We need a right-angle planetary reducer for servo motors, 100:1, with an output shaft that comes out on both sides. We'd sell it from our catalogue to small builders of packing lines and indexing tables, about 600 a year. They buy their own 750 W, 3,000 rpm servo and want to fit it with a hex key, without opening the gears. Rated output is 200 N·m at 30 rpm. Peaks reach 400 N·m in both directions, and all of it may leave through one end. Allow for a 2.5 kN belt pull at the middle of one shaft end as well.

Their frames take a 140 mm square gearbox head with the output axis in the middle, held by M10 screws on a 110 mm square and located on an 80 mm boss. Pulleys and couplings fit 32 mm shaft ends, 50 mm long, with 10 x 8 keys and an M12 thread in the end. The motor has a 19 mm shaft 35 mm long, a 70 mm pilot and four M6 holes on a 90 mm circle. Keep the motor face within 290 mm of the output axis, and the whole unit under 30 kg so two people can lift it in. Backlash at the output should be 15 arcmin at most. It gets dust and splashes, so IP54 with the motor on. The housing may reach 70 °C. Bearings should last 20,000 hours at rated load.

We're a gear and machining shop. We have no special machine for right-angle gears and we can't grind tooth flanks, and I don't want to buy either for this. Works cost should land near 1,900 euros.

The designer's answer:

## What 400 N·m means at each shaft

The motor gives 750 W / 314 rad/s = 2.4 N·m. Through 100:1 that is 239 N·m, so 200 N·m at the output needs 84 % efficiency. The 400 N·m peak needs about 4.8 N·m from the motor, and the customer's drive must limit it there.

| Shaft | Speed, rpm | Peak torque, N·m |
|---|---|---|
| Input | 3,000 | 4.8 |
| First carrier | 600 | 24 |
| Second carrier | 120 | 120 |
| Output carrier and pinion | 30 | 417 |
| Output shaft | 30 | 400 |

The first carriers' values take off no losses, so they are high. The pinion's is 400 / 0.96, worked back through the right-angle mesh.

## Where to turn the corner

| Layout | Result |
|---|---|
| Right-angle pair at the motor, planets round the output axis | The pair sees only 4.8 N·m, but the through shaft would have to pass the suns. The largest sun has a 26.9 mm root, and the shaft is 32 mm. |
| Planets in line with the motor, right-angle pair last | The pair carries 417 N·m, but the shaft runs straight through the cube. |

I take the second. The pair is 1:1, so all the reduction is in the planets.

## Splitting 100:1

Two stages of 10:1 would be shorter. With a 72-tooth ring, each sun then has 8 teeth. At module 1.25 its root is 6.9 mm, and a tenth of 417 N·m puts 16 × 41,700 / (π × 6.9³) = 650 MPa of shear in it. Three stages of 5 × 5 × 4 give suns of 18, 18 and 24 teeth. The last sun has its 26.9 mm root and sees under 35 MPa.

Each stage has three planets on needle cages. The faces are 12, 16 and 25 mm wide, as the torque rises. The first two carriers have no bearings and centre themselves on their planets, between bronze thrust discs.

## A bevel pair without a bevel machine

The gears have 22 teeth, module 4 and an 18 mm face. The pinion's tips reach Ø92.8 in a Ø96 room. At the mean radius of 37.6 mm the peak tooth force is 417 / 0.0376 = 11.1 kN.

Straight teeth would be simpler, but each would take up its load at once along its length. A 35° spiral turns a tooth 19.4° over the face, against a pitch of 16.4°, so neighbouring teeth always overlap. Ball mills on a machining centre cut either form. It takes about three hours a gear, and the pair is lapped together after hardening. That is slow: 600 pairs a year take 3,600 hours. It avoids a new machine only if your machining centres have those hours free, which I still have to ask.

A press fit alone can't be trusted with the peak. Two opposite keys in each gear carry the reversing torque, fitted tight so that they add no play. If the press fit takes none of the peak, each wheel key sees 9.8 kN / (19 × 1.7 mm) = 303 MPa; its life is still to be calculated.

## Holding the overhung pinion

The pinion sits in front of its bearings. Two 32008 taper bearings stand back to back, which spreads their support points. Their inner rings fill x = 60 to 79 and 88 to 107 mm from the output axis. There is no room behind the pinion for a locknut, so an end washer with two M8 screws clamps from the front. A ground shim under it sets 0.03 mm of preload.

## A steel shaft in an aluminium cube

A steel cube would add about 1.4 dm³ × 5.1 kg/dm³ = 7 kg and take the unit over 30 kg, so the cube is aluminium. It grows more than the shaft: 140 mm × 12 × 10⁻⁶ × 50 K = 0.084 mm at 70 °C. The cover shims set 0.06 mm of preload cold, which leaves about 0.024 mm of end play hot.

The output bearings are also 32008, with their cups in steel covers. At one shaft end, the 27 mm core under the keyway sees 16 × 400,000 / (π × 27³) = 103 MPa of shear. The output key stands 3 mm out of the shaft, less a 0.4 mm chamfer, so it sees 25 kN / (35 × 2.6 mm) = 275 MPa. A C45 key bears that only in short peaks. An indexing table repeats them at every step, so this key's fatigue must be worked out before release.

## Rings that a broach can pass through

The body narrows to its bearing seats, so a broach can't pass through it. The second and third stages therefore share one 60 mm sleeve, broached right through and pressed into the body with 0.03 mm of grip. Two dowels in the seam key it.

The body is steel. An aluminium bore would grow 102 × 12 × 10⁻⁶ × 50 = 0.06 mm more than the ring and let go.

## The customer's motor

A slit collar on the input hub grips the 19 mm shaft with two opposed M6 screws. Two M14 holes in the adapter let the key in, and a sealed screw plug closes each of them afterwards. A lip seal and a 6906 ball bearing stand between this room and the gears, so fitting a motor opens no grease space.

## Pieces and how they are made

At 600 a year and this cost aim, patterns and dies don't pay. Everything comes from bar, tube, billet or strip.

| Pieces | Material | Process and what it asks |
|---|---|---|
| Cube | aluminium 6061-T6 | milled; both cover seats bored in one pass |
| Spacer plate | aluminium 6061-T6 | milled from flat bar; both faces parallel |
| Adapter | aluminium 6061-T6 | turned, milled; motor pilot and bearing seat in one chucking |
| Covers, body, step plate | steel C45 | turned, milled or drilled, locating seats ground |
| Output shaft, input hub, carriers | 42CrMo4 | turned, milled or slit; seats ground, except on the two floating carriers |
| Ring gear, small ring | 42CrMo4, tempered | turned, broached; teeth open at both ends |
| End washer | 42CrMo4 | turned, drilled |
| Bevel gears | 16MnCr5 | turned, teeth milled, case-hardened, roots shot-peened, lapped |
| Suns, planets | 16MnCr5 | hobbed, case-hardened, honed |
| Planet pins | 100Cr6 | turned, hardened, ground as needle races |
| Planet washers; thrust discs | spring steel; phosphor bronze | laser-cut from strip |
| Shims | steel DC01 | laser-cut; cover and end shims ground in grades |

Bearings, needle cages, seals, O-rings, keys, circlips, dowels and screws are bought. The unit has no cables; the motor's own run outside.

## Assembly and service

1. Slide the planets through their carrier windows and press in the pins.
2. Press the ring gear into the body and ream the seam holes. Fit the output carrier, bearings, seal and pinion, then pick the end shim.
3. Bolt the body to the cube over its shim, which sets the tooth contact. The M8 screws go in along four flutes in the body.
4. Bring in the output shaft with its wheel, then add covers and shims for backlash and preload.
5. Add the second carrier, step plate, small ring and first carrier, then the finished adapter.
6. Screw on the spacer plate. Fit the output keys, fill the cube with grease, and close its plug and the two key holes.

An output seal can be changed with its cover off and the bearing cup in place. The step plate half covers the flutes, so the flange screws later need an angled key.

## Check against the brief

| Target | Verdict |
|---|---|
| 100:1 | Met: 5 × 5 × 4 |
| 200 N·m at 30 rpm | To be tested; needs 84 % efficiency |
| 400 N·m peaks | To be tested. Bevel root stress is estimated at 630 MPa against 620 for endless life, so peaks must be short. An indexing table peaks at every step, so the roots are also shot-peened after hardening; the gain has to be tested, and the step adds cost. |
| 2.5 kN belt pull | Shaft not shown yet: 2,500 × 22.5 mm gives 29 MPa of bending in the 27 mm core where the keyway starts. With the peak's shear that makes √(29² + 3 × 103²) = 181 MPa before the keyway's notch, which needs a fatigue sum. Bearings and cover joint to be tested. |
| 140 mm head and customer interfaces | Shaft ends met: 32 × 50 mm, 10 x 8 keys, M12. Motor side met: 19 mm bore with 42 mm of room, 70 mm pilot, M6 on 90 mm. Head met with a spacer plate: the cover stands 16 mm off the cube's face, between the M10 screws and the boss, so the frame would otherwise need a Ø135 pocket. On its thickest shim the cover stands 16.5 mm off, and the plate is 17 mm thick, with a hole for the cover. The boss stands 24.5 - 17 = 7.5 mm out of the plate to locate the frame. The plate fits either output face, and the customer's M10 screws must be 17 mm longer. |
| Motor face within 290 mm | Met: 256 mm |
| Under 30 kg | About 25 kg estimated, over my own aim of 22.5 kg; first unit to be weighed |
| 15 arcmin | 13.1 from tooth play: bevels 0.07/44 rad = 5.5, planets 7.6. If the suns' press fits slip in their splines, it becomes 14.9. At 70 °C the cube draws the pinion back 70 × 12 × 10⁻⁶ × 50 = 0.042 mm, which adds about 3 and makes 16: missed when hot. The cover shims must set the bevels closer when cold. To be tested. |
| IP54 | To be tested. Open key holes would let dust in and a finger reach the spinning collar, so a sealed screw plug closes each, turned with a hex key. The customer must put both back before the motor runs. |
| 70 °C housing | End play 0.024 mm calculated; running to be tested |
| 20,000 h | Estimated 28,000 h; to be tested |
| Motor fitted with a hex key | Met: 6 mm for the plugs, 5 mm for the M6 screws |
| 1,900 euros | Not costed; I owe you that sum before release. Bar stock, the shared ring and existing machines serve it; six hours of bevel milling work against it. |

Two more trade-offs remain. At the peak, a cover's side load is estimated at 11.5 kN against 7.8 kN of screw friction, so its two dowels carry the rest. They have 0.03 mm of play in the cover, which can shift at each reversal, so it needs dowels without play or larger screws. The train also doesn't lock itself, so a hanging load needs a motor brake.

Please don't release the reducer for sale until its peened gears have passed their peak test and the sums and changes still open above are done.

design.py (build123d, millimetres) builds the pieces and their assembly, and ends with product, the parts list, where each made piece names the folder of its shop programs. Its other words: bodies: what moves as one, the first standing still; joins: how the copies of a body hold; joints: a tree, each at 0 in the pose drawn; flexible: thin and springy; couples: gears, screws, belts and cables; order: each copy with the way it comes from, and how far; show: about six seconds of the product at work; stands: false if it is held, hung or bolted down; mounted: what a wall, door or bench holds; planet: wheels on a carrier; yearly: how many are made in a year; spec: the ratings, loads, sizes and flows of such a product; tolerances: datums, sizes and fits that matter, by piece. Part 1 of 2:

FILE: design.py
"""Right-angle servo reducer 140-120-L3: three spur planetary stages (5 x 5 x 4 = 100) and a 1:1 spiral bevel pair with a through shaft."""
from collections import namedtuple
from math import acos, asin, atan, cos, degrees, log, pi, radians, sin, sqrt, tan

from build123d import *


# The input axis is x, the output axis y. Round pieces are built along their own z.
# A contour lists (diameter, z) or (diameter, z, edge): a positive edge is a chamfer, a negative one a radius.
Tapped = namedtuple("Tapped", "d pitch depth drilled")
Screw = namedtuple("Screw", "d pitch length head_d key clear_d sink_d sink")
Ring = namedtuple("Ring", "bore d width")
Key = namedtuple("Key", "width height length seat hub")
Circlip = namedtuple("Circlip", "seat_d groove_d thick groove_w free_d")
Stage = namedtuple("Stage", "module sun planet face cage washer_d carrier_d plate length window_w window_r throat_d")
Bevel = namedtuple("Bevel", "bore key hand hub_d end")

# Fits and edges
lead_in = 0.5
edge_break = 0.3
lip_angle, output_lead, pinion_lead = 25, 3.5, 4.2  # the cones that the seal lips climb, to DIN 3760
spigot_play = 0.06  # H7/f7 in the cube, where dowels take the side load
pilot_play = 0.03  # H7/g6 between the planetary housings, with anaerobic sealant
bearing_grip, outer_grip = 0.01, 0.02  # input bearing: k5 and N7
cone_grip, cup_grip = 0.02, 0.03  # tapered bearings: m5 and N7
press_grip, gear_grip = 0.03, 0.04  # pins, suns, ring gear and dowels; bevel gears; all with retaining compound
seal_grip = 0.2  # the jackets of the lip seals
dowel_play = 0.03  # in the flange and the covers, which come off for shimming
dowel_position = 0.025  # the zone of each cover dowel's hole, in cube and cover: two dowels and the spigot go in at once
key_grip, hub_key_grip = 0.02, 0.03  # keyways are P9 in shafts and hubs; the gears' keys are picked to sit tight, and carry the reversing torque without play
relief_w, relief_depth = 2, 0.3
drill_point = 140

# Standard parts. Socket screws are 12.9, zinc-flake coated. With threadlocker: M5 4.5, cover 13, flange 30, end screws 25 N m; clamp screws 14 N m
cover_screw = Screw(6, 1, 20, 10, 5, 6.6, 11, 6.5)
clamp_screw = Screw(6, 1, 20, 10, 5, 6.6, 11, 0)
flange_screw = Screw(8, 1.25, 20, 13, 6, 9, 14, 8.5)
plate_screw = Screw(5, 0.8, 12, 8.5, 4, 5.5, 9.5, 5.2)
adapter_screw = Screw(5, 0.8, 40, 8.5, 4, 5.5, 9.5, 33)
spacer_screw = Screw(5, 0.8, 20, 8.5, 4, 5.5, 9.5, 7)
end_screw = Screw(8, 1.25, 20, 17.92, 5, 9, 17.92, 0)  # ISO 10642
plug = Screw(12, 1.5, 12, 17, 6, 12, 18, 3)  # DIN 908, flush
key_plug = Screw(14, 1.5, 12, 19, 6, 14, 20, 3)  # the same, over each clamp screw
taper_bearing, cup_w = Ring(40, 68, 19), 14.5  # 32008
cage_room_d, cage_room = 61, 4  # kept free behind each cup, where the cage stands out
input_bearing = Ring(30, 47, 9)  # 6906
output_seal = Ring(40, 55, 7)  # it passes through the seated cup when it is changed
middle_seal, input_seal = Ring(60, 75, 8), Ring(25, 47, 6)
o_ring_bore, o_ring_cord = 96, 2.5
o_groove_w, o_groove_z, o_groove_r = 3.3, 5, 0.5
hub_clip = Circlip(30, 28.6, 1.5, 1.6, 35)  # DIN 471
bore_clip = Circlip(47, 49.5, 1.75, 1.85, 41)  # DIN 472
output_key = Key(10, 8, 45, 5, 3.3)  # DIN 6885 A
wheel_key = Key(12, 6, 32, 3.9, 2.2)  # DIN 6885-3 A, low to leave a rim under the teeth
pinion_key = Key(10, 8, 22, 5, 3.3)  # DIN 6885 AB
gear_keys, hub_keyway_r, key_edge = (0, 180), 0.5, 0.4  # two opposite keys in each bevel gear
flange_dowel, cover_dowel, plate_dowel, ring_dowel = Ring(0, 10, 20), Ring(0, 8, 20), Ring(0, 4, 12), Ring(0, 4, 28)  # ISO 2338
seam_dowel = plate_dowel
washer_t, disc_t = 0.91, 0.76  # stock strip

# The cover shims and the end shim are ground in grades 0.01 apart, from 0.7 up to their strip, and picked to the gap measured at assembly
# The cover shims set the bevel backlash and 0.06 of preload at 20 C, so that the aluminium cube leaves under 0.025 of end play at 70 C
# The end shim sets 0.03 of preload in the pinion's bearings; it is changed from the front, with all else in place
cover_shim_t, cover_shim_strip = 1, 1.52
end_shim_t, end_shim_strip = 1, 1.9
flange_shim_t = 0.3

# Cube; its depth equals its height
cube = 140
axis_z = face = cube / 2
mount_square = 110
mount_hole = Tapped(10, 1.5, 18, 21)
back_square = 90  # four more on the closed face, clear of those in the output faces
cube_bore, pinion_room_d, input_seat = 100, 96, 14
cover_hole, flange_hole = Tapped(6, 1, 13, 16), Tapped(8, 1.25, 16, 19)
flange_dowel_r, flange_dowel_angle, flange_dowel_in = 60, 60, 10
cover_dowel_r, cover_dowel_angle, cover_dowel_in = 59, 30, 10  # pressed into the cube, a slip fit in blind holes of the cover

# Covers: z = 0 lies on the shim
cover_d, cover_circle, cover_screws = 135, 116, 6
boss_d = 80
cover_y = face + cover_shim_t
cover_flange_y, cover_spigot, cover_lip, cover_lip_d = 86, 13, 1.5, 40.5
cover_t = cover_flange_y - cover_y
cover_dowel_out = cover_dowel.width - cover_dowel_in - cover_shim_t
cone_y = 63
output_seal_y = cone_y + taper_bearing.width + cage_room

# Spacer plate: z = 0 lies on the cube; it holds the frame clear of the cover, also on the thickest shim, and fits either output face
spacer_t, spacer_bore, mount_clear_d = 17, cover_d + 1, 11
spacer_screw_r, spacer_screw_angle, spacer_hole = 76, 34, Tapped(5, 0.8, 12, 14)

# Output shaft
shaft_end_d, shaft_step_d = 32, output_seal.bore
track_d = shaft_step_d - 0.15  # the seals' hardened tracks, at the low end of h11: the cones pass over them freely
track_y, track_ramp = 84, 1.5
shaft_step_y, shaft_end_l, key_inset = 97, 50, 2.5
shaft_tip_y = shaft_step_y + shaft_end_l
shaft_hole = Tapped(12, 1.75, 28, 33)  # a DIN 332 D centre without its cone
shaft_mid_d, wheel_lead = 47, 1.5

# Spiral bevel pair, 1:1; z = 0 is the apex of the cones
bevel_module, bevel_teeth, bevel_face, spiral_angle = 4, 22, 18, 35
bevel_pressure_angle = 25
bevel_addendum = 0.85 * bevel_module
bevel_backlash = 0.07  # 5.5 arcmin
bevel_crown, bevel_tip_relief = 0.015, 0.015  # each flank falls away by so much at its ends and at its tip
bevel_front, bevel_back = 37, 50  # the bore starts where the rim over the keyways is 1.2 tooth depths
pitch_cone = radians(45)
heel = bevel_module * bevel_teeth / 2 / sin(pitch_cone)
toe = heel - bevel_face
tip_cone = pitch_cone + atan(bevel_addendum / heel)
crown_at = toe + 0.45 * bevel_face
pinion = Bevel(38, pinion_key, 1, middle_seal.bore, 60)  # its hub is the track of the middle seal
wheel = Bevel(41, wheel_key, -1, 64, cone_y)  # its hub bears on the far cone
end_washer_d, end_washer_t, end_screw_r = 48, 8, 10
end_hole = Tapped(end_screw.d, end_screw.pitch, 14, 17)

# Body with its flange: z = 0 lies on the shim
body_x = face + flange_shim_t
body_flats, flange_d, body_d = 120, 148, 130
flange_end_x, body_end_x, spigot_x = 85, 180, 57
flute_d, flute_circle = 23, 130
flute_lip_angle = 45 - degrees(acos((body_d ** 2 + flute_circle ** 2 - flute_d ** 2) / (2 * body_d * flute_circle)))
flute_runout, flange_runout = 1, 28  # the edge breaks end so far from the flange, and from the middle of a flat
nose_x, nose_d = 51.5, 86  # the nose holds the middle seal against a shoulder, in front of both bearings
front_cup_x, rear_cup_x = pinion.end + taper_bearing.width, 88
wall_x, carrier_room_d = 106, 95
plate_hole = Tapped(5, 0.8, 11, 13)
plate_screw_r, plate_screw_angle, plate_dowel_r, plate_dowel_in = 56, 26, 56, 7

# Ring gear of the second and third stages, z = 0 at its front; two dowels in the seam key it to the body
ring_gear_x, ring_gear_l, ring_seat_d = 115, 60, 102
seam_dowel_x = ring_gear_x + ring_gear_l - seam_dowel.width
seam_stock = 0.1  # both halves of a seam hole are cut so much under size, and reamed together once the ring is pressed in

# Step plate, small ring and motor adapter: z = 0 is the front joint face of each
plate_t, ring_t, adapter_l = 8, 18, 50
plate_x = body_end_x
ring_x = plate_x + plate_t
adapter_x = ring_x + ring_t
small_flats, small_d, adapter_d = 90, 100, 120
adapter_neck, adapter_cone, adapter_blend = 4, 20, 3
clamp_depth, clamp_offset = 19.5, 15  # also of the key holes; whoever mounts the motor plugs them again before it runs
motor_bore, motor_pilot_d, motor_circle = 19, 70, 90  # 80 mm servo flange: 19 shaft, 70 pilot, 4 x M6 on 90
motor_play = 0.03  # F7 in the hub and G7 in the pilot: a k6 shaft and an h7 spigot slide home
motor_pilot_depth, motor_shaft_room, motor_hole = 5, 42, Tapped(6, 1, 14, 17)
plate_spigot, plate_room_d, plate_room_depth, plate_bore = 4.5, 88, 3.5, 72
ring_pilot_d, ring_spigot, adapter_pilot_d, ring_recess, adapter_spigot = 80, 4.5, 78, 5, 4.5
adapter_screw_r, adapter_screw_angle, ring_hole = 45, 31, Tapped(5, 0.8, 6.5, 7.8)
ring_dowel_angle, ring_dowel_in = 60, 5
disc_room_d, input_web_d, collar_room_d = 69, 42, 56
input_seal_x, input_bearing_x, collar_room_x = 203.7, 213.5, 228.5

# Input hub: z = 0 is its front face
hub_x, hub_land_x, hub_shoulder_d, hub_shoulder_l, hub_neck_d = 200, 210, 33, 1, 25
collar_d, collar_l, clamp_seat = 46, 16, 9
collar_x = 229
slit_w, slit_depth = 2, 21
sun_shank_d, sun_shank_l = 12, 13
clamp_x = adapter_x + adapter_l - clamp_depth

# Planetary stages, from the motor; a carrier's z = 0 is the front of its plate
ring_teeth, planets, ring_addendum, pressure_angle = 72, 3, 0.8, 20
thinning = 0.025  # of each gear's teeth, so 0.05 backlash in each mesh: 7.6 arcmin at the output
stages = [Stage(1, 18, 27, 12, Ring(10, 14, 10), 20, 68, 6.5, 23.5, 35, 4.5, 30),
          Stage(1.25, 18, 27, 16, Ring(12, 16, 13), 24, 86, 7.5, 29.5, 43, 5, 34.4),
          Stage(1.25, 24, 24, 25, Ring(15, 19, 24), 23, 86, 8, 39.5, 40, 5, 34.4)]
first, second, third = stages
side_gap, disc_gap, sun_gap, pin_sunk, window_floor = 0.6, 1, 0.6, 0.25, 7
washer_sunk = 0.45  # into the planet: deeper than the play in the window, so the washers can't leave their recesses
window_lead = 1  # a chamfer on each plate leads the planet in
pin_step, pin_head = 1.5, 0.25  # a side: the shoulder that stops a pin on the front plate, and the head that lets its raceway pass the rear plate freely
pin_relief_w, pin_relief_depth = 0.9, 0.2
carrier_boss_d, carrier_boss_l, carrier_shoulder_d, carrier_shoulder_l = 34, 4, 52, 1
spline_stub, spline_depth = 0.4, 0.5  # modules above and below the pitch circle
disc_d, washer_play = 68, 0.2
disc_bore = carrier_boss_d + 2 * washer_play
third_x = rear_cup_x + taper_bearing.width + carrier_shoulder_l
second_x = third_x + third.length + disc_gap
first_x = second_x + second.length + disc_gap
disc_floor_x = first_x + first.length + disc_gap
carrier_x = {first: first_x, second: second_x, third: third_x}
sun_x = {s: carrier_x[s] + s.plate + sun_gap for s in stages}


def orbit(s):
    return s.module * (s.sun + s.planet) / 2


def ratio(s):
    return 1 + ring_teeth / s.sun


def tip_d(module, teeth):
    return module * (teeth + 2)


def ring_bore(s):
    return s.module * (ring_teeth - 2 * ring_addendum)


def window_h(s):
    return s.face + 2 * side_gap


def lip_entry(d, lead):
    """The small end of the cone that leads a seal's lip up to the diameter d."""
    return d - 2 * lead * tan(radians(lip_angle))


def polar(r, angle):
    return r * cos(radians(angle)), r * sin(radians(angle))


def circle_of(r, count, start=0):
    return [polar(r, start + k * 360 / count) for k in range(count)]


mount_places = circle_of(mount_square / sqrt(2), 4, 45)
back_places = circle_of(back_square / sqrt(2), 4, 45)
cover_places = circle_of(cover_circle / 2, cover_screws)
cover_dowel_places = circle_of(cover_dowel_r, 2, cover_dowel_angle)
spacer_places = circle_of(spacer_screw_r, 2, spacer_screw_angle)
flute_places = circle_of(flute_circle / 2, 4, 45)
flute_lip = polar(body_d / 2, flute_lip_angle)
plate_places = circle_of(plate_screw_r, 4, plate_screw_angle) + circle_of(plate_screw_r, 4, -plate_screw_angle)
adapter_places = circle_of(adapter_screw_r, 4, adapter_screw_angle)
motor_places = circle_of(motor_circle / 2, 4, 45)
flange_dowel_places = circle_of(flange_dowel_r, 2, flange_dowel_angle)
seam_places = circle_of(ring_seat_d / 2, 2)
end_places = circle_of(end_screw_r, 2, 90)
plate_dowel_place = polar(plate_dowel_r, 90)
ring_dowel_place = polar(adapter_screw_r, ring_dowel_angle)


def measured_from(datum, contour):
    return [(d, z - datum, *edge) for d, z, *edge in contour]


# Turned contours, outside and inside, both with z rising
spigot_d, cup_seat_d = cube_bore - spigot_play, taper_bearing.d - cup_grip
cup_y = cone_y + taper_bearing.width - cover_y
cover_top = output_seal_y + output_seal.width + cover_lip - cover_y
cover_outside = [(spigot_d, -cover_spigot, 1), (spigot_d, 0), (cover_d, 0, edge_break), (cover_d, cover_t, edge_break), (boss_d, cover_t), (boss_d, cover_top, edge_break)]
cover_inside = [(cup_seat_d, -cover_spigot, 1), (cup_seat_d, cup_y), (cage_room_d, cup_y), (cage_room_d, cup_y + cage_room), (output_seal.d, cup_y + cage_room, lead_in),
                (output_seal.d, cover_top - cover_lip), (cover_lip_d, cover_top - cover_lip), (cover_lip_d, cover_top)]

journal_d, wheel_seat_d, pinion_seat_d = taper_bearing.bore + cone_grip, wheel.bore + gear_grip, pinion.bore + gear_grip
shaft_end = [(journal_d, cone_y), (journal_d, track_y - track_ramp), (track_d, track_y), (track_d, shaft_step_y - output_lead), (lip_entry(track_d, output_lead), shaft_step_y),
             (shaft_end_d, shaft_step_y), (shaft_end_d, shaft_tip_y, lead_in)]
shaft_middle = [(shaft_mid_d, -cone_y, edge_break), (shaft_mid_d, bevel_front, edge_break), (wheel_seat_d, bevel_front), (wheel_seat_d, wheel.end - wheel_lead)]
shaft_outside = [(d, -y, *edge) for d, y, *edge in shaft_end[::-1]] + shaft_middle + shaft_end
shaft_reliefs = [(journal_d, -cone_y - relief_w), (shaft_end_d, -shaft_step_y - relief_w), (shaft_end_d, shaft_step_y)]
output_key_y = shaft_tip_y - key_inset - output_key.length / 2
wheel_key_y = wheel.end - 2 * lead_in - wheel_key.length / 2

body_outside = measured_from(body_x, [(nose_d, nose_x, lead_in), (nose_d, spigot_x), (spigot_d, spigot_x, 1), (spigot_d, body_x, -lead_in), (flange_d, body_x), (flange_d, flange_end_x, edge_break),
                                      (body_d, flange_end_x, -lead_in), (body_d, body_end_x)])
body_inside = measured_from(body_x, [(middle_seal.d, nose_x, 1), (middle_seal.d, nose_x + middle_seal.width), (cup_seat_d, nose_x + middle_seal.width, 1), (cup_seat_d, front_cup_x),
                                     (cage_room_d, front_cup_x), (cage_room_d, rear_cup_x), (cup_seat_d, rear_cup_x), (cup_seat_d, wall_x, 1), (carrier_room_d, wall_x, -1),
                                     (carrier_room_d, ring_gear_x), (ring_seat_d, ring_gear_x), (ring_seat_d, body_end_x, lead_in)])
ring_gear_outside = [(ring_seat_d + press_grip, 0, 1), (ring_seat_d + press_grip, ring_gear_l, edge_break)]
ring_gear_inside = [(ring_bore(third), 0, lead_in), (ring_bore(third), ring_gear_l, lead_in)]

plate_outside = [(ring_seat_d - pilot_play, -plate_spigot, lead_in), (ring_seat_d - pilot_play, 0), (body_d, 0, edge_break), (body_d, plate_t, edge_break)]
plate_inside = [(plate_room_d, -plate_spigot), (plate_room_d, plate_room_depth - plate_spigot), (plate_bore, plate_room_depth - plate_spigot), (plate_bore, plate_t - ring_spigot - lead_in),
                (ring_pilot_d, plate_t - ring_spigot - lead_in), (ring_pilot_d, plate_t, lead_in)]

ring_outside = [(ring_pilot_d - pilot_play, -ring_spigot, lead_in), (ring_pilot_d - pilot_play, 0, -lead_in), (small_d, 0), (small_d, ring_t)]
ring_inside = [(ring_bore(first), -ring_spigot, lead_in), (ring_bore(first), ring_t - ring_recess, lead_in), (adapter_pilot_d, ring_t - ring_recess, -lead_in), (adapter_pilot_d, ring_t, lead_in)]

adapter_outside = [(adapter_pilot_d - pilot_play, -adapter_spigot, lead_in), (adapter_pilot_d - pilot_play, 0), (small_d, 0), (small_d, adapter_neck),
                   (adapter_d, adapter_neck + (adapter_d - small_d) / 2 * tan(radians(adapter_cone)), -adapter_blend), (adapter_d, adapter_l, edge_break)]
motor_x = adapter_x + adapter_l
adapter_inside = measured_from(adapter_x, [(disc_room_d, adapter_x - adapter_spigot, lead_in), (disc_room_d, disc_floor_x), (input_seal.d, disc_floor_x, lead_in), (input_seal.d, input_seal_x + input_seal.width),
                                           (input_web_d, input_seal_x + input_seal.width), (input_web_d, input_bearing_x), (input_bearing.d - outer_grip, input_bearing_x), (input_bearing.d - outer_grip, collar_room_x, lead_in),
                                           (collar_room_d, collar_room_x), (collar_room_d, motor_x - motor_pilot_depth, lead_in), (motor_pilot_d + motor_play, motor_x - motor_pilot_depth),
                                           (motor_pilot_d + motor_play, motor_x, lead_in)])

hub_shoulder_x = input_bearing_x + input_bearing.width
hub_l = collar_x + collar_l - hub_x
hub_seat_d, hub_bore = input_bearing.bore + bearing_grip, motor_bore + motor_play
hub_outside = measured_from(hub_x, [(input_seal.bore, hub_x, 1), (input_seal.bore, hub_land_x), (hub_seat_d, hub_land_x, lead_in), (hub_seat_d, hub_shoulder_x), (hub_shoulder_d, hub_shoulder_x),
                                    (hub_shoulder_d, hub_shoulder_x + hub_shoulder_l), (hub_shoulder_d, collar_x), (collar_d, collar_x, edge_break), (collar_d, collar_x + collar_l, lead_in)])
hub_inside = measured_from(hub_x, [(sun_shank_d, hub_x, lead_in), (sun_shank_d, motor_x - motor_shaft_room), (hub_bore, motor_x - motor_shaft_room), (hub_bore, collar_x + collar_l, lead_in)])


def carrier_outside(s):
    disc = [(s.carrier_d, 0, lead_in), (s.carrier_d, s.length, lead_in)]
    if s is not third:
        return [(carrier_boss_d, -carrier_boss_l, lead_in), (carrier_boss_d, 0)] + disc
    return measured_from(third_x, [(pinion_seat_d, bevel_front + end_shim_t, lead_in), (pinion_seat_d, pinion.end + lead_in), (journal_d, pinion.end + lead_in, edge_break),
                                   (journal_d, third_x - carrier_shoulder_l), (carrier_shoulder_d, third_x - carrier_shoulder_l), (carrier_shoulder_d, third_x)]) + disc


def window_leads(s):
    """Two grooves round the carrier; where they cross a window, their outer flanks chamfer the plates."""
    top, floor = s.carrier_d, s.carrier_d - 2 * window_lead
    return [[(top, z - window_lead), (floor, z), (floor, z + window_lead), (top, z + 2 * window_lead)] for z in (s.plate, s.plate + window_h(s) - window_lead)]


def spline_d(s):
    """Major and minor diameter of the spline on this stage's sun: its own teeth, turned down."""
    return s.module * (s.sun + 2 * spline_stub), s.module * (s.sun - 2 * spline_depth)


def carrier_inside(s):
    throat = [(s.throat_d, s.plate), (s.throat_d, s.length, lead_in)]
    if s is third:
        return [(0, s.plate)] + throat
    minor = spline_d(stages[stages.index(s) + 1])[1]
    return [(minor, -carrier_boss_l, lead_in), (minor, s.plate)] + throat


def sun_outside(s):
    if s is first:
        teeth_l, tail_d, tail_l = hub_x - sun_x[s], sun_shank_d + press_grip, sun_shank_l
    else:
        driver = stages[stages.index(s) - 1]
        teeth_l, tail_d, tail_l = carrier_x[driver] - carrier_boss_l - sun_x[s], spline_d(s)[0] + press_grip, carrier_boss_l + driver.plate - pin_sunk
    d = tip_d(s.module, s.sun)
    return [(d, 0, lead_in), (d, teeth_l), (tail_d, teeth_l, -lead_in) if s is first else (tail_d, teeth_l), (tail_d, teeth_l + tail_l, edge_break)]


def planet_outside(s):
    return [(tip_d(s.module, s.planet), 0, edge_break), (tip_d(s.module, s.planet), s.face, edge_break)]


def planet_inside(s):
    recess_d, rear = s.washer_d + washer_play, s.face - washer_sunk
    return [(recess_d, 0), (recess_d, washer_sunk), (s.cage.d, washer_sunk, edge_break), (s.cage.d, rear, edge_break), (recess_d, rear), (recess_d, s.face)]


def pin_seats(s):
    """Diameter of a pin in the front plate and in the rear plate."""
    return s.cage.bore - 2 * pin_step, s.cage.bore + 2 * pin_head


def pin_outside(s):
    (foot_d, head_d), rear = pin_seats(s), s.plate + window_h(s)
    return measured_from(pin_sunk, [(foot_d, pin_sunk, lead_in), (foot_d, s.plate), (s.cage.bore, s.plate, lead_in), (s.cage.bore, rear), (head_d, rear + lead_in), (head_d, s.length - pin_sunk, edge_break)])


def on_tip_cone(distance):
    slant = distance / cos(tip_cone - pitch_cone)
    return 2 * slant * sin(tip_cone), slant * cos(tip_cone)


def on_back_cone(distance, z):
    return 2 * (distance - z * cos(pitch_cone)) / sin(pitch_cone), z


def bevel_outside(g):
    hub_end = [(g.hub_d, g.end - pinion_lead), (lip_entry(g.hub_d, pinion_lead), g.end)] if g is pinion else [(g.hub_d, g.end, lead_in)]
    return [on_tip_cone(toe), on_tip_cone(heel), on_back_cone(heel, bevel_back), (g.hub_d, bevel_back, -1.5), *hub_end]


def bevel_inside(g):
    return [on_tip_cone(toe), on_back_cone(toe, bevel_front), (g.bore, bevel_front, lead_in), (g.bore, g.end, lead_in)]


end_washer_outside = [(end_washer_d, 0, 1), (end_washer_d, end_washer_t, edge_break)]
end_countersink = [(end_screw.sink_d, 0), (end_screw.clear_d, (end_screw.sink_d - end_screw.clear_d) / 2), (end_screw.clear_d, end_washer_t)]


# Sketches and cutters that several pieces use
def section(outside, inside=None):
    """Half the section of a turned piece."""
    inside = inside or [(0, outside[0][1]), (0, outside[-1][1])]
    if inside[0][0] == 0 and inside[0][1] > outside[0][1]:
        inside = [(0, outside[0][1])] + inside
    corners = outside + [p for p in inside[::-1] if p not in outside]
    with BuildSketch(Plane.XZ) as half:
        Polygon(*[(d / 2, z) for d, z, *_ in corners], align=None)
        for d, z, edge in (c for c in corners if len(c) == 3):
            corner = half.vertices().sort_by_distance((d / 2, z, 0))[0]
            chamfer(corner, edge) if edge > 0 else fillet(corner, -edge)
    return half.sketch


def band(bore, d, z, width):
    """Half the section of a plain ring or groove."""
    return section([(d, z), (d, z + width)], [(bore, z), (bore, z + width)])


def point_depth(d):
    return d / 2 / tan(radians(drill_point / 2))


def tap_drill(thread):
    return {(5, 0.8): 4.2, (6, 1): 5, (8, 1.25): 6.8, (10, 1.5): 8.5, (12, 1.5): 10.5, (12, 1.75): 10.2}[thread.d, thread.pitch]


def drilled(*steps):
    """A hole that runs down from z = 0 through (diameter, depth) steps and ends in the drill's point."""
    wall, top = [], 0
    for d, depth in steps:
        wall += [(d / 2, -top), (d / 2, -depth)]
        top = depth
    with BuildPart() as hole:
        with BuildSketch(Plane.XZ):
            Polygon((0, 0), *wall, (0, -top - point_depth(d)), align=None)
        revolve(axis=Axis.Z)
    return hole.part


def tapped(thread):
    return drilled((thread.d, thread.depth), (tap_drill(thread), thread.drilled))


def dowel_hole(dowel, inside, fit=0):
    return drilled((dowel.d + fit, inside + 0.5), (dowel.d - 0.2, inside + 1.5))


def counterbored(screw, length):
    return drilled((screw.sink_d, screw.sink), (screw.clear_d, length))


def cut(hole, plane, places):
    """Sinks the hole into the piece that is being built, at each place of the plane."""
    with Locations(plane), Locations(*places):
        add(hole, mode=Mode.SUBTRACT)


def cut_from_front(hole, z, places):
    cut(hole, Plane((0, 0, z), x_dir=(1, 0, 0), z_dir=(0, 0, -1)), [(x, -y) for x, y in places])


def involute(module, teeth, r, thinner):
    """Half the angle of a spur tooth at the radius r."""
    alpha = radians(pressure_angle)
    roll = acos(min(module * teeth / 2 * cos(alpha) / r, 1))
    return pi / 2 / teeth - thinner / module / teeth + tan(alpha) - alpha - tan(roll) + roll


def flank(module, teeth, r0, r1, thinner, count=5):
    radii = [r0 + (r1 - r0) * (k / (count - 1)) ** 1.5 for k in range(count)]
    return [(r, degrees(involute(module, teeth, r, thinner))) for r in radii]


def spur_teeth(module, teeth):
    """The outline of a hobbed gear with a tooth on +x; the tips stand past the blank."""
    pitch_r, step = module * teeth / 2, 360 / teeth
    side = flank(module, teeth, max(pitch_r * cos(radians(pressure_angle)), pitch_r - 0.85 * module), pitch_r + 1.1 * module, thinning)
    with BuildSketch() as outline:
        with BuildLine():
            for k in range(teeth):
                Spline(*[polar(r, k * step - a) for r, a in side])
                Line(polar(side[-1][0], k * step - side[-1][1]), polar(side[-1][0], k * step + side[-1][1]))
                Spline(*[polar(r, k * step + a) for r, a in side[::-1]])
                ThreePointArc(polar(side[0][0], k * step + side[0][1]), polar(pitch_r - 1.25 * module, (k + 0.5) * step), polar(side[0][0], (k + 1) * step - side[0][1]))
        make_face()
    return outline.sketch


def broach_side(module, teeth, minor, major, wider):
    """One flank of an inner tooth space, from just inside the bore to the root."""
    return flank(module, teeth, minor / 2 - 0.05, major / 2, -wider, 4)


def ring_side(s):
    return broach_side(s.module, ring_teeth, ring_bore(s), s.module * (ring_teeth + 2.5), thinning)


def spline_side(s):
    return broach_side(s.module, s.sun, spline_d(s)[1], spline_d(s)[0], 0)


def inner_teeth(side, teeth):
    """The outline of the broach for inner teeth, with a space on +x."""
    step = 360 / teeth
    with BuildSketch() as outline:
        with BuildLine():
            for k in range(teeth):
                Spline(*[polar(r, k * step - a) for r, a in side])
                ThreePointArc(*[polar(side[-1][0], k * step + way * side[-1][1]) for way in (-1, 0, 1)])
                Spline(*[polar(r, k * step + a) for r, a in side[::-1]])
                Line(polar(side[0][0], k * step + side[0][1]), polar(side[0][0], (k + 1) * step - side[0][1]))
        make_face()
    return outline.sketch


def bevel_half_gap(cone):
    """Half the angle of a tooth space on the cone of that half angle: a spherical involute."""
    base = asin(sin(pitch_cone) * cos(atan(tan(radians(bevel_pressure_angle)) / cos(radians(spiral_angle)))))
    unrolled = lambda c: acos(cos(c) / cos(base)) / sin(base) - acos(tan(base) / tan(c))
    return pi / 2 / bevel_teeth + bevel_backlash / 2 / bevel_module / bevel_teeth + unrolled(cone) - unrolled(pitch_cone)


def bevel_ease(distance, cone):
    """The angle by which crown and tip relief set a flank back, so that the load stays off the ends and tips of the teeth."""
    along, up = 2 * (distance - crown_at) / bevel_face, max(cone - pitch_cone, 0) / (tip_cone - pitch_cone)
    return (bevel_crown * along ** 2 + bevel_tip_relief * up ** 2) / (distance * sin(cone) * cos(radians(bevel_pressure_angle)) * cos(radians(spiral_angle)))


def bevel_point(distance, cone, side, hand):
    """A point of the tooth space next to the tooth on +x; side is -1 or 1 on the flanks and 0 in the middle."""
    turn = pi / bevel_teeth + hand * tan(radians(spiral_angle)) * log(2 * distance / (toe + heel)) / sin(pitch_cone)
    turn += side * (bevel_half_gap(cone) + bevel_ease(distance, cone))
    return Vector(sin(cone) * cos(turn), sin(cone) * sin(turn), cos(cone)) * distance


def bevel_gap_section(distance, hand):
    """The plane across a tooth space at that distance from the apex, and both flanks in it from root to tip."""
    middle = bevel_point(distance, pitch_cone, 0, hand)
    plane = Plane(middle, x_dir=Vector(0, 0, 1).cross(middle), z_dir=middle)

    def in_plane(cone, side):
        reach = distance
        for _ in range(4):
            reach *= distance / bevel_point(reach, cone, side, hand).dot(plane.z_dir)
        local = plane.to_local_coords(bevel_point(reach, cone, side, hand))
        return local.X, local.Y

    low, high = 2 * pitch_cone - tip_cone, tip_cone + radians(0.7)
    return plane, [[in_plane(low + (high - low) * k / 6, side) for k in range(7)] for side in (-1, 1)]


def bevel_gap(hand):
    with BuildPart() as gap:
        for k in range(7):
            plane, (left, right) = bevel_gap_section(toe - 2 + (bevel_face + 4) * k / 6, hand)
            with BuildSketch(plane):
                with BuildLine():
                    down = Spline(*left[::-1])
                    TangentArc(left[0], right[0], tangent=down % 1)
                    Spline(*right)
                    Line(right[-1], left[-1])
                make_face()
        loft()
    return gap.part


def flats(across):
    Box(across, across, 4 * cube, mode=Mode.INTERSECT)


def keyway(key, shaft_d, z, angle=0, length=None):
    """A round-ended keyway in the shaft that is being built, so many degrees from +x."""
    with BuildSketch(Plane((*polar(shaft_d / 2 - key.seat, angle), z), x_dir=(0, 0, 1), z_dir=(*polar(1, angle), 0))) as slot:
        SlotOverall(length or key.length, key.width - key_grip)
    extrude(slot.sketch, shaft_d / 2, mode=Mode.SUBTRACT)


def o_groove():
    walls = (-o_groove_z - o_groove_w / 2, -o_groove_z + o_groove_w / 2)
    return section([(cube_bore, z) for z in walls], [(o_ring_bore, z, -o_groove_r) for z in walls])


# Housings
def make_cube():
    """Built as it stands, about the point where the axes meet."""
    input_face, closed_face = (Plane((way * face, 0, 0), x_dir=(0, 1, 0), z_dir=(way, 0, 0)) for way in (1, -1))
    with BuildPart() as part:
        Box(cube, cube, cube)
        with BuildSketch(Plane.XZ):
            Circle(cube_bore / 2)
        extrude(amount=face, both=True, mode=Mode.SUBTRACT)
        with BuildSketch(input_face):
            Circle(pinion_room_d / 2)
        extrude(amount=-face, mode=Mode.SUBTRACT)
        with BuildSketch(input_face):
            Circle(cube_bore / 2)
        extrude(amount=-input_seat, mode=Mode.SUBTRACT)
        chamfer([e for e in part.edges().filter_by(GeomType.CIRCLE) if e.arc_center.length > face - 1], 1)
        for way in (1, -1):
            output_face = Plane((0, way * face, 0), x_dir=(1, 0, 0), z_dir=(0, way, 0))
            cut(tapped(mount_hole), output_face, mount_places)
            cut(tapped(cover_hole), output_face, cover_places)
            cut(dowel_hole(cover_dowel, cover_dowel_in, -press_grip), output_face, cover_dowel_places)
            cut(tapped(spacer_hole), output_face, spacer_places)
        cut(tapped(flange_hole), input_face, flute_places)
        cut(dowel_hole(flange_dowel, flange_dowel_in, -press_grip), input_face, flange_dowel_places)
        cut(counterbored(plug, face / 2), closed_face, [(0, 0)])
        cut(tapped(mount_hole), closed_face, back_places)
    return part.part


def make_cover():
    with BuildPart() as part:
        revolve(section(cover_outside, cover_inside), Axis.Z)
        revolve(o_groove(), Axis.Z, mode=Mode.SUBTRACT)
        cut(counterbored(cover_screw, cover_t), Plane.XY.offset(cover_t), cover_places)
        cut_from_front(dowel_hole(cover_dowel, cover_dowel_out, dowel_play), 0, cover_dowel_places)
    return part.part


def make_spacer_plate():
    with BuildPart() as part:
        with BuildSketch():
            Rectangle(cube, cube)
            Circle(spacer_bore / 2, mode=Mode.SUBTRACT)
            with Locations(*mount_places):
                Circle(mount_clear_d / 2, mode=Mode.SUBTRACT)
        extrude(amount=spacer_t)
        cut(counterbored(spacer_screw, spacer_t), Plane.XY.offset(spacer_t), spacer_places)
    return part.part


def make_body():
    flange_t, length = flange_end_x - body_x, body_end_x - body_x
    with BuildPart() as part:
        revolve(section(body_outside, body_inside), Axis.Z)
        revolve(o_groove(), Axis.Z, mode=Mode.SUBTRACT)
        flats(body_flats)
        with BuildSketch(Plane.XY.offset(flange_t)):
            with Locations(*flute_places):
                Circle(flute_d / 2)
        extrude(amount=length, mode=Mode.SUBTRACT)
        # The lips of the flutes and the flange's rear edges are broken
        with BuildSketch(Plane.XY.offset(flange_t + flute_runout)):
            with PolarLocations(0, 4), Locations(*[(flute_lip[0], way * flute_lip[1]) for way in (1, -1)]):
                Rectangle(4 * edge_break, 2 * edge_break)
        extrude(amount=length, mode=Mode.SUBTRACT)
        with PolarLocations(body_flats / 2, 4), Locations(*[(0, way * (flange_runout + body_flats / 4), flange_t) for way in (1, -1)]):
            Box(edge_break * sqrt(2), body_flats / 2, edge_break * sqrt(2), rotation=(0, 45, 0), mode=Mode.SUBTRACT)
        cut(counterbored(flange_screw, flange_t), Plane.XY.offset(flange_t), flute_places)
        cut(tapped(plate_hole), Plane.XY.offset(length), plate_places)
        cut(dowel_hole(plate_dowel, plate_dowel_in), Plane.XY.offset(length), [plate_dowel_place])
        cut_from_front(dowel_hole(flange_dowel, flange_dowel.width - flange_dowel_in, dowel_play), 0, flange_dowel_places)
        cut(dowel_hole(seam_dowel, body_end_x - seam_dowel_x), Plane.XY.offset(length), seam_places)
    return part.part


def make_ring_gear():
    with BuildPart() as part:
        revolve(section(ring_gear_outside, ring_gear_inside), Axis.Z)
        with BuildSketch(Plane.XY.offset(ring_gear_l)):
            with Locations(*seam_places):
                Circle(seam_dowel.d / 2)
        extrude(amount=-seam_dowel.width, mode=Mode.SUBTRACT)
        extrude(Pos(Z=-1) * inner_teeth(ring_side(third), ring_teeth), ring_gear_l + 2, dir=(0, 0, 1), mode=Mode.SUBTRACT)
    return part.part


def make_step_plate():
    with BuildPart() as part:
        revolve(section(plate_outside, plate_inside), Axis.Z)
        flats(body_flats)
        rear = Plane.XY.offset(plate_t)
        cut(counterbored(plate_screw, plate_t), rear, plate_places)
        cut(tapped(ring_hole), rear, adapter_places)
        cut_from_front(dowel_hole(plate_dowel, plate_dowel.width - plate_dowel_in), 0, [plate_dowel_place])
        cut(dowel_hole(ring_dowel, ring_dowel_in), rear, [ring_dowel_place])
    return part.part


def make_small_ring():
    with BuildPart() as part:
        revolve(section(ring_outside, ring_inside), Axis.Z)
        flats(small_flats)
        cut(drilled((adapter_screw.clear_d, ring_t)), Plane.XY.offset(ring_t), adapter_places)
        cut(drilled((ring_dowel.d, ring_t)), Plane.XY.offset(ring_t), [ring_dowel_place])
        extrude(inner_teeth(ring_side(first), ring_teeth), ring_t, both=True, mode=Mode.SUBTRACT)
    return part.part


def clamp_plane(way, distance, z):
    """Square to one of the two clamp screws, looking out at its head."""
    return Plane((way * distance, -way * clamp_offset, z), x_dir=(0, -way, 0), z_dir=(way, 0, 0))


def make_adapter():
    with BuildPart() as part:
        revolve(section(adapter_outside, adapter_inside), Axis.Z)
        revolve(band(input_web_d, bore_clip.groove_d, hub_shoulder_x - adapter_x, bore_clip.groove_w), Axis.Z, mode=Mode.SUBTRACT)
        flats(small_flats)
        cut(counterbored(adapter_screw, adapter_l), Plane.XY.offset(adapter_l), adapter_places)
        cut(tapped(motor_hole), Plane.XY.offset(adapter_l), motor_places)
        cut_from_front(dowel_hole(ring_dowel, ring_dowel_in), 0, [ring_dowel_place])
        for way in (1, -1):
            cut(counterbored(key_plug, small_flats / 2 - clamp_seat), clamp_plane(way, small_flats / 2, clamp_x - adapter_x), [(0, 0)])
    return part.part


# Input
def make_input_hub():
    with BuildPart() as part:
        revolve(section(hub_outside, hub_inside), Axis.Z)
        revolve(band(hub_neck_d, collar_d, hub_shoulder_x + hub_shoulder_l - hub_x, collar_x - hub_shoulder_x - hub_shoulder_l), Axis.Z, mode=Mode.SUBTRACT)
        revolve(band(hub_clip.groove_d, collar_d, input_bearing_x - hub_clip.groove_w - hub_x, hub_clip.groove_w), Axis.Z, mode=Mode.SUBTRACT)
        for way in (1, -1):
            seat = clamp_plane(way, clamp_seat, clamp_x - hub_x)
            with BuildSketch(seat):
                SlotCenterPoint((collar_d / 2, 0), (0, 0), clamp_screw.sink_d)
            extrude(amount=collar_d / 2, mode=Mode.SUBTRACT)
            cut(drilled((clamp_screw.clear_d, clamp_seat), (clamp_screw.d, collar_d)), seat, [(0, 0)])
        with Locations((0, 0, hub_l)):
            Box(slit_w, 2 * collar_d, 2 * slit_depth, mode=Mode.SUBTRACT)
    return part.part


# Planetary stages
def gear(outside, inside, module, teeth):
    with BuildPart() as part:
        revolve(section(outside, inside), Axis.Z)
        extrude(Pos(Z=-1) * spur_teeth(module, teeth), outside[-1][1] + 2, dir=(0, 0, 1), mode=Mode.INTERSECT)
    return part.part


def turned(outside, inside=None):
    with BuildPart() as part:
        revolve(section(outside, inside), Axis.Z)
    return part.part


def pin(s):
    with BuildPart() as part:
        revolve(section(pin_outside(s)), Axis.Z)
        revolve(band(pin_seats(s)[0] - 2 * pin_relief_depth, s.cage.bore, s.plate - pin_sunk - pin_relief_w, pin_relief_w), Axis.Z, mode=Mode.SUBTRACT)
    return part.part


def flat_ring(bore, d, thick):
    with BuildPart() as part:
        with BuildSketch():
            Circle(d / 2)
            Circle(bore / 2, mode=Mode.SUBTRACT)
        extrude(amount=thick)
    return part.part


def carrier(s):
    """A one-piece cage: the planets slide in through three windows, and each pin is held at both ends."""
    with BuildPart() as part:
        revolve(section(carrier_outside(s), carrier_inside(s)), Axis.Z)
        for groove in window_leads(s):
            revolve(section([(s.carrier_d + 1, z) for _, z in groove[::3]], groove), Axis.Z, mode=Mode.SUBTRACT)
        for x, y in circle_of(1, planets):
            with BuildSketch(Plane((x * window_floor, y * window_floor, s.plate + window_h(s) / 2), x_dir=(-y, x, 0), z_dir=(x, y, 0))):
                RectangleRounded(s.window_w, window_h(s), s.window_r)
            extrude(amount=s.carrier_d / 2, mode=Mode.SUBTRACT)
        foot_d, head_d = pin_seats(s)
        cut(drilled((head_d - press_grip, s.length / 2), (foot_d - press_grip, s.length + carrier_shoulder_l)), Plane.XY.offset(s.length), circle_of(orbit(s), planets))
        if s is third:
            nose = carrier_outside(s)[0][1]
            revolve(band(journal_d - 2 * relief_depth, carrier_shoulder_d, -carrier_shoulder_l - relief_w, relief_w), Axis.Z, mode=Mode.SUBTRACT)
            for angle in gear_keys:
                keyway(pinion_key, pinion.bore, nose, angle, 2 * pinion_key.length)
            cut_from_front(tapped(end_hole), nose, end_places)
        else:
            driven = stages[stages.index(s) + 1]
            extrude(inner_teeth(spline_side(driven), driven.sun), s.plate + 1, both=True, mode=Mode.SUBTRACT)
    return part.part


def make_first_carrier():
    return carrier(first)


def make_second_carrier():
    return carrier(second)


def make_output_carrier():
    return carrier(third)


def make_first_sun():
    return gear(sun_outside(first), None, first.module, first.sun)


def make_second_sun():
    return gear(sun_outside(second), None, second.module, second.sun)


def make_third_sun():
    return gear(sun_outside(third), None, third.module, third.sun)


def make_first_planet():
    return gear(planet_outside(first), planet_inside(first), first.module, first.planet)


def make_second_planet():
    return gear(planet_outside(second), planet_inside(second), second.module, second.planet)


def make_third_planet():
    return gear(planet_outside(third), planet_inside(third), third.module, third.planet)


def make_first_pin():
    return pin(first)


def make_second_pin():
    return pin(second)


def make_third_pin():
    return pin(third)


def make_first_washer():
    return flat_ring(first.cage.bore + washer_play, first.washer_d, washer_t)


def make_second_washer():
    return flat_ring(second.cage.bore + washer_play, second.washer_d, washer_t)


def make_third_washer():
    return flat_ring(third.cage.bore + washer_play, third.washer_d, washer_t)


def make_thrust_disc():
    return flat_ring(disc_bore, disc_d, disc_t)


# Bevel stage
def bevel_gear(g):
    with BuildPart() as part:
        revolve(section(bevel_outside(g), bevel_inside(g)), Axis.Z)
        with BuildSketch():
            RectangleRounded(g.bore + 2 * g.key.hub, g.key.width - hub_key_grip, hub_keyway_r)
        extrude(amount=g.end, mode=Mode.SUBTRACT)
        gap = bevel_gap(g.hand)
        with PolarLocations(0, bevel_teeth):
            add(gap, mode=Mode.SUBTRACT)
    return part.part


def make_bevel_pinion():
    return bevel_gear(pinion)


def make_bevel_wheel():
    return bevel_gear(wheel)


def make_output_shaft():
    with BuildPart() as part:
        revolve(section(shaft_outside), Axis.Z)
        for d, z in shaft_reliefs:
            revolve(band(d - 2 * relief_depth, d + 1, z, relief_w), Axis.Z, mode=Mode.SUBTRACT)
        for angle in gear_keys:
            keyway(wheel_key, wheel.bore, wheel_key_y, angle)
        for way in (1, -1):
            keyway(output_key, shaft_end_d, way * output_key_y)
            cut(tapped(shaft_hole), Plane((0, 0, way * shaft_tip_y), z_dir=(0, 0, way)), [(0, 0)])
    return part.part


def make_end_washer():
    """Pressed home onto the end shim and screwed tight, it sets pinion and front cone to their preload and shuts the keyways."""
    with BuildPart() as part:
        revolve(section(end_washer_outside), Axis.Z)
        cut(turned(end_countersink), Plane.XY, end_places)
    return part.part


shim_bore, shim_inset = cube_bore + 1, 0.5
end_shim_d = pinion.bore - 2 * shim_inset


def make_end_shim():
    with BuildPart() as part:
        with BuildSketch():
            Circle(end_shim_d / 2)
            with Locations(*end_places):
                Circle(end_screw.clear_d / 2, mode=Mode.SUBTRACT)
        extrude(amount=end_shim_t)
    return part.part


def make_cover_shim():
    with BuildPart() as part:
        with BuildSketch():
            Circle(cover_d / 2 - shim_inset)
            Circle(shim_bore / 2, mode=Mode.SUBTRACT)
            with Locations(*cover_places):
                Circle(cover_screw.clear_d / 2, mode=Mode.SUBTRACT)
            with Locations(*cover_dowel_places):
                Circle(cover_dowel.d / 2 + shim_inset, mode=Mode.SUBTRACT)
        extrude(amount=cover_shim_t)
    return part.part


def make_flange_shim():
    with BuildPart() as part:
        with BuildSketch():
            Circle(flange_d / 2)
            Rectangle(body_flats, body_flats, mode=Mode.INTERSECT)
            Circle(shim_bore / 2, mode=Mode.SUBTRACT)
            with Locations(*flute_places):
                Circle(flange_screw.clear_d / 2, mode=Mode.SUBTRACT)
            with Locations(*flange_dowel_places):
                Circle(flange_dowel.d / 2 + shim_inset, mode=Mode.SUBTRACT)
        extrude(amount=flange_shim_t)
    return part.part


# Bought parts
def socket_screw(screw, head_h=None):
    head_h = head_h or screw.d
    with BuildPart() as part:
        revolve(section([(screw.d, -screw.length, min(0.6, 0.12 * screw.d)), (screw.d, 0), (screw.head_d, 0), (screw.head_d, head_h, head_h / 12)]), Axis.Z)
        with BuildSketch(Plane.XY.offset(head_h)):
            RegularPolygon(screw.key / 2, 6, major_radius=False)
        extrude(amount=-0.55 * screw.d, mode=Mode.SUBTRACT)
    return part.part


def make_end_screw():
    s = end_screw
    with BuildPart() as part:
        revolve(section([(s.d, -s.length, 0.1 * s.d), (s.d, (s.d - s.head_d) / 2), (s.head_d, 0)]), Axis.Z)
        with BuildSketch():
            RegularPolygon(s.key / 2, 6, major_radius=False)
        extrude(amount=-0.44 * s.d, mode=Mode.SUBTRACT)
    return part.part


def make_dowel(dowel):
    return turned([(dowel.d, 0, dowel.d / 10), (dowel.d, dowel.width, dowel.d / 10)])


def make_key(key, square_end=False):
    """Along z about its middle, its underside on x = 0."""
    with BuildPart() as part:
        with BuildSketch(Plane((0, 0, 0), x_dir=(0, 0, 1), z_dir=(1, 0, 0))):
            SlotOverall(key.length, key.width)
            if square_end:
                Rectangle(key.length / 2, key.width, align=(Align.MAX, Align.CENTER))
        extrude(amount=key.height)
        chamfer(part.faces().sort_by(Axis.X)[-1].edges(), key_edge)
    return part.part


race_small_d, race_large_d, rollers, roller_l, roller_r = 56.5, 64, 22, 12.5, (3.1, 2.8)


def make_cup():
    """z = 0 is the back face of the cone, the cup's back face lies at the bearing's width."""
    b = taper_bearing
    return turned([(b.d, b.width - cup_w, edge_break), (b.d, b.width, 1)], [(race_large_d, b.width - cup_w), (race_small_d, b.width)])


def make_cone():
    """The cone with its rollers and cage."""
    b = taper_bearing
    lean = atan((race_large_d - race_small_d) / 2 / cup_w) - atan((roller_r[0] - roller_r[1]) / roller_l)
    foot = Vector(race_large_d / 2 - 0.03 - roller_r[0] * cos(lean), 0, b.width - cup_w - roller_r[0] * sin(lean))
    with BuildPart() as part:
        revolve(section([(54, 0), (54, 2.8), (52.4, 2.8), (47, 15.8), (48, 16), (48, b.width)], [(b.bore, 0, 1), (b.bore, b.width, lead_in)]), Axis.Z)
        revolve(section([(61, 3), (54.4, 17.2)], [(59.4, 3), (52.8, 17.2)]), Axis.Z)
        with PolarLocations(0, rollers), Locations(Plane(foot, z_dir=(-sin(lean), 0, cos(lean)))):
            Cone(*roller_r, roller_l, align=(Align.CENTER, Align.CENTER, Align.MIN))
    return part.part


def make_ball_ring(outer):
    b = input_bearing
    split = b.bore + (b.d - b.bore) * 0.32
    if outer:
        return turned([(b.d, 0, lead_in), (b.d, b.width, lead_in)], [(split + 0.06, 0), (split + 0.06, b.width)])
    return turned([(split, 0), (split, b.width)], [(b.bore, 0, lead_in), (b.bore, b.width, lead_in)])


def make_needle_cage(s):
    bore, d, width = s.cage
    needle_d, circle = (d - bore) / 2 - 0.02, (d + bore) / 2 + 0.02
    with BuildPart() as part:
        revolve(band(circle - needle_d / 2, circle + needle_d / 2, 0, width), Axis.Z)
        with BuildSketch(Plane.XY.offset(1)):
            with PolarLocations(circle / 2, round(circle)):
                Circle(needle_d / 2)
        extrude(amount=width - 2)
    return part.part


def make_lip_seal(seal):
    """Its open side, toward the grease, lies on z = 0; lip and rubber jacket are drawn free, a little into shaft and seat."""
    b, d, w = seal.bore, seal.d + seal_grip, seal.width
    with BuildPart() as part:
        with BuildSketch(Plane.XZ):
            Polygon((d / 2 - 1.5, 0), (d / 2, 0), (d / 2, w - lead_in), (d / 2 - lead_in, w), (b / 2 + 0.5, w), (b / 2 + 0.5, 3), (b / 2 - 0.3, 1.8), (b / 2 + 0.8, 0.8), (b / 2 + 2.5, 0.8),
                    (b / 2 + 2.5, w - 1.5), (d / 2 - 1.5, w - 1.5), align=None)
        revolve(axis=Axis.Z)
    return part.part


def make_o_ring():
    with BuildPart() as part:
        Torus((o_ring_bore + o_ring_cord) / 2, o_ring_cord / 2)
    return part.part


def make_circlip(clip):
    with BuildPart() as part:
        with BuildSketch():
            Circle(max(clip.groove_d, clip.free_d) / 2)
            Circle(min(clip.groove_d, clip.free_d) / 2, mode=Mode.SUBTRACT)
            Rectangle(clip.seat_d, clip.seat_d / 8, align=(Align.MIN, Align.CENTER), mode=Mode.SUBTRACT)
        extrude(amount=clip.thick)
    return part.part


# How the gears stand in mesh, from the output back to the motor
carrier_turn, sun_turn = {}, {}
turn = 180 / bevel_teeth
for s in stages[::-1]:
    carrier_turn[s] = turn
    turn = sun_turn[s] = (turn * ratio(s) + (0 if s.planet % 2 else 180 / s.sun)) % 360


def on_input(x, place=(0, 0), turn=0, way=1):
    """A place on the input axis: the piece's z points to the motor, or with way = -1 away from it."""
    return Plane((x, place[0], axis_z + place[1]), x_dir=(0, 1, 0), z_dir=(way, 0, 0)).location * Rot(Z=turn)


def on_output(way, y, place=(0, 0)):
    """A place on the far (1) or near (-1) side of the output axis, the piece's z pointing outward."""
    return Plane((place[0], way * y, axis_z + place[1]), x_dir=(-1, 0, 0), z_dir=(0, way, 0)).location


def planet_angles(s):
    return [carrier_turn[s] + k * 360 / planets for k in range(planets)]

def on_pins(s, z):
    """The three places on a carrier's pins, z behind its front plate, each turned as its planet stands."""
    return [on_input(carrier_x[s] + s.plate + z, polar(orbit(s), a), a * (1 - ring_teeth / s.planet)) for a in planet_angles(s)]


def washer_places(s):
    return on_pins(s, side_gap + washer_sunk - washer_t) + on_pins(s, side_gap + s.face - washer_sunk)


def cage_places(s):
    return on_pins(s, (window_h(s) - s.cage.width) / 2)


def copies(piece, places):
    return [place * piece for place in places]


if __name__ == "__main__":
    cover, cover_shim, cup, cone, o_ring, disc = make_cover(), make_cover_shim(), make_cup(), make_cone(), make_o_ring(), make_thrust_disc()
    sides = (1, -1)
    bearing_places = [on_output(1, cone_y), on_output(-1, cone_y), on_input(pinion.end), on_input(third_x - carrier_shoulder_l, way=-1)]
    assembly = Compound(children=[
        Pos(0, 0, axis_z) * make_cube(),  # Cube-1
        *copies(cover, [on_output(w, cover_y) for w in sides]),  # Cover
        *copies(cover_shim, [on_output(w, face) for w in sides]),  # Cover shim
        *copies(socket_screw(cover_screw), [on_output(w, cover_y + cover_t - cover_screw.sink, p) for w in sides for p in cover_places]),  # Cover screw
        *copies(make_dowel(cover_dowel), [on_output(w, face - cover_dowel_in) * Pos(*p) for w in sides for p in cover_dowel_places]),  # Cover dowel
        on_output(1, face) * make_spacer_plate(),  # Spacer plate-1
        *copies(socket_screw(spacer_screw), [on_output(1, face + spacer_t - spacer_screw.sink) * Pos(*p) for p in spacer_places]),  # Spacer screw
        *copies(make_lip_seal(output_seal), [on_output(w, output_seal_y) for w in sides]),  # Output seal
        *copies(o_ring, [on_output(w, cover_y - o_groove_z) for w in sides] + [on_input(body_x - o_groove_z)]),  # O-ring
        *copies(cup, bearing_places),  # Bearing cup
        *copies(cone, bearing_places),  # Bearing cone
        on_input(plug.sink - face, way=-1) * socket_screw(plug, plug.sink),  # Fill plug-1
        on_output(1, 0) * make_output_shaft(),  # Output shaft-1
        *copies(make_key(output_key), [on_output(w, output_key_y) * Pos(X=shaft_end_d / 2 - output_key.seat) for w in sides]),  # Output key
        *copies(make_key(wheel_key), [on_output(1, wheel_key_y) * Rot(Z=a) * Pos(X=wheel.bore / 2 - wheel_key.seat) for a in gear_keys]),  # Wheel key
        on_output(1, 0) * make_bevel_wheel(),  # Bevel wheel-1
        on_input(face) * make_flange_shim(),  # Flange shim-1
        on_input(body_x) * make_body(),  # Body-1
        *copies(socket_screw(flange_screw), [on_input(flange_end_x - flange_screw.sink, p) for p in flute_places]),  # Flange screw
        *copies(make_dowel(flange_dowel), [on_input(face - flange_dowel_in, p) for p in flange_dowel_places]),  # Flange dowel
        on_input(ring_gear_x) * make_ring_gear(),  # Ring gear-1
        *copies(make_dowel(seam_dowel), [on_input(seam_dowel_x, p) for p in seam_places]),  # Seam dowel
        on_input(nose_x) * make_lip_seal(middle_seal),  # Middle seal-1
        on_input(0, turn=carrier_turn[third]) * make_bevel_pinion(),  # Bevel pinion-1
        *copies(make_key(pinion_key, True), [on_input(pinion.end - pinion_key.length / 2, turn=carrier_turn[third] + a) * Pos(X=pinion.bore / 2 - pinion_key.seat) for a in gear_keys]),  # Pinion key
        on_input(bevel_front - end_washer_t, turn=carrier_turn[third]) * make_end_washer(),  # End washer-1
        *copies(make_end_screw(), [on_input(bevel_front - end_washer_t, turn=carrier_turn[third]) * Pos(*p) * Rot(X=180) for p in end_places]),  # End screw
        on_input(bevel_front, turn=carrier_turn[third]) * make_end_shim(),  # End shim-1
        on_input(third_x, turn=carrier_turn[third]) * make_output_carrier(),  # Output carrier-1
        *copies(make_third_planet(), on_pins(third, side_gap)),  # Third planet
        *copies(make_third_pin(), on_pins(third, pin_sunk - third.plate)),  # Third pin
        *copies(make_third_washer(), washer_places(third)),  # Third washer
        *copies(make_needle_cage(third), cage_places(third)),  # Third needle cage
        on_input(sun_x[third], turn=sun_turn[third]) * make_third_sun(),  # Third sun-1
        on_input(second_x, turn=carrier_turn[second]) * make_second_carrier(),  # Second carrier-1
        *copies(make_second_planet(), on_pins(second, side_gap)),  # Second planet
        *copies(make_second_pin(), on_pins(second, pin_sunk - second.plate)),  # Second pin
        *copies(make_second_washer(), washer_places(second)),  # Second washer
        *copies(make_needle_cage(second), cage_places(second)),  # Second needle cage
        on_input(sun_x[second], turn=sun_turn[second]) * make_second_sun(),  # Second sun-1
        on_input(first_x, turn=carrier_turn[first]) * make_first_carrier(),  # First carrier-1
        *copies(make_first_planet(), on_pins(first, side_gap)),  # First planet
        *copies(make_first_pin(), on_pins(first, pin_sunk - first.plate)),  # First pin
        *copies(make_first_washer(), washer_places(first)),  # First washer
        *copies(make_needle_cage(first), cage_places(first)),  # First needle cage
        on_input(sun_x[first], turn=sun_turn[first]) * make_first_sun(),  # First sun-1
        *copies(disc, [on_input(x - disc_t) for x in (second_x, first_x, disc_floor_x)]),  # Thrust disc
        on_input(plate_x) * make_step_plate(),  # Step plate-1
        *copies(socket_screw(plate_screw), [on_input(ring_x - plate_screw.sink, p) for p in plate_places]),  # Plate screw
        on_input(plate_x - plate_dowel_in, plate_dowel_place) * make_dowel(plate_dowel),  # Plate dowel-1
        on_input(ring_x) * make_small_ring(),  # Small ring-1
        on_input(ring_x - ring_dowel_in, ring_dowel_place) * make_dowel(ring_dowel),  # Ring dowel-1
        on_input(adapter_x) * make_adapter(),  # Adapter-1
        *copies(socket_screw(adapter_screw), [on_input(motor_x - adapter_screw.sink, p) for p in adapter_places]),  # Adapter screw
        on_input(input_seal_x) * make_lip_seal(input_seal),  # Input seal-1
        on_input(input_bearing_x) * make_ball_ring(True),  # Input bearing outer-1
        on_input(input_bearing_x) * make_ball_ring(False),  # Input bearing inner-1
        on_input(hub_shoulder_x) * make_circlip(bore_clip),  # Bore circlip-1
        on_input(input_bearing_x - hub_clip.thick) * make_circlip(hub_clip),  # Hub circlip-1
        on_input(hub_x) * make_input_hub(),  # Input hub-1
        *copies(socket_screw(clamp_screw), [on_input(0) * clamp_plane(w, clamp_seat, clamp_x).location for w in sides]),  # Clamp screw
        *copies(socket_screw(key_plug, key_plug.sink), [on_input(0) * clamp_plane(w, small_flats / 2 - key_plug.sink, clamp_x).location for w in sides]),  # Key plug
    ])


def names(piece, count, start=1):
    return [f"{piece}-{k}" for k in range(start, start + count)]


def made(name, material, finish):
    return {name: {"folder": name.lower().replace(" ", "_"), "material": material, "finish": finish}}


def put(what, way=None, travel=0):
    step = {"put": [what] if isinstance(what, str) else what}
    return step | {"from": way, "travel": travel} if way else step


ordinal = {first: "First", second: "Second", third: "Third"}
carrier_name = {first: "First carrier", second: "Second carrier", third: "Output carrier"}
ring_name = {first: "Small ring-1", second: "Ring gear-1", third: "Ring gear-1"}
driver_name = {first: "input", second: "first carrier", third: "second carrier"}
each_planet = [(s, ordinal[s], k + 1, a) for s in stages for k, a in enumerate(planet_angles(s))]
rear, front, far, near = [1, 0, 0], [-1, 0, 0], [0, 1, 0], [0, -1, 0]
alloy, case_steel, aluminium = "alloy steel 42CrMo4", "case-hardening steel 16MnCr5", "aluminium 6061-T6"
box_paint, gear_paint = "#dff0e5 paint", "#f2f2ee paint"
rubber = {"material": "rubber NBR", "finish": "black rubber"}


def carrier_steps(s):
    n, steps = ordinal[s], [put(f"{carrier_name[s]}-1")]
    for k, a in enumerate(planet_angles(s), 1):
        steps += [{"group": f"{n} planet set {k}", "steps": [put(f"{n} planet-{k}"), put(f"{n} needle cage-{k}", rear, 30), put(f"{n} washer-{k}", front, 10), put(f"{n} washer-{k + planets}", rear, 10)]},
                  put(f"@{n} planet set {k}", [0, *polar(1, a)], 45), put(f"{n} pin-{k}", rear, 45)]
    return steps


def cover_steps(k, inward):
    return [put(f"Cover-{k}"), put(f"Bearing cup-{k}", inward, 30), put(f"Output seal-{k}", inward, 40), put(f"O-ring-{k}", inward, 15)]


product = {
    "name": "Right-angle planetary servo reducer 140-120-L3, 100:1",
    "yearly": 600,
    "pieces": {
        **made("Cube", aluminium, box_paint), **made("Spacer plate", aluminium, box_paint), **made("Cover", "steel C45", box_paint), **made("Body", "steel C45", gear_paint), **made("Step plate", "steel C45", gear_paint),
        **made("Small ring", alloy, gear_paint), **made("Adapter", aluminium, gear_paint), **made("Input hub", alloy, "steel"), **made("Output shaft", alloy, "steel"),
        **made("Bevel pinion", case_steel, "steel"), **made("Bevel wheel", case_steel, "steel"), **made("Ring gear", alloy, "steel"),
        **made("End shim", "steel DC01", "steel"), **made("End washer", alloy, "steel"), **made("Thrust disc", "phosphor bronze", "bronze"),
        **made("Cover shim", "steel DC01", "steel"), **made("Flange shim", "steel DC01", "steel"),
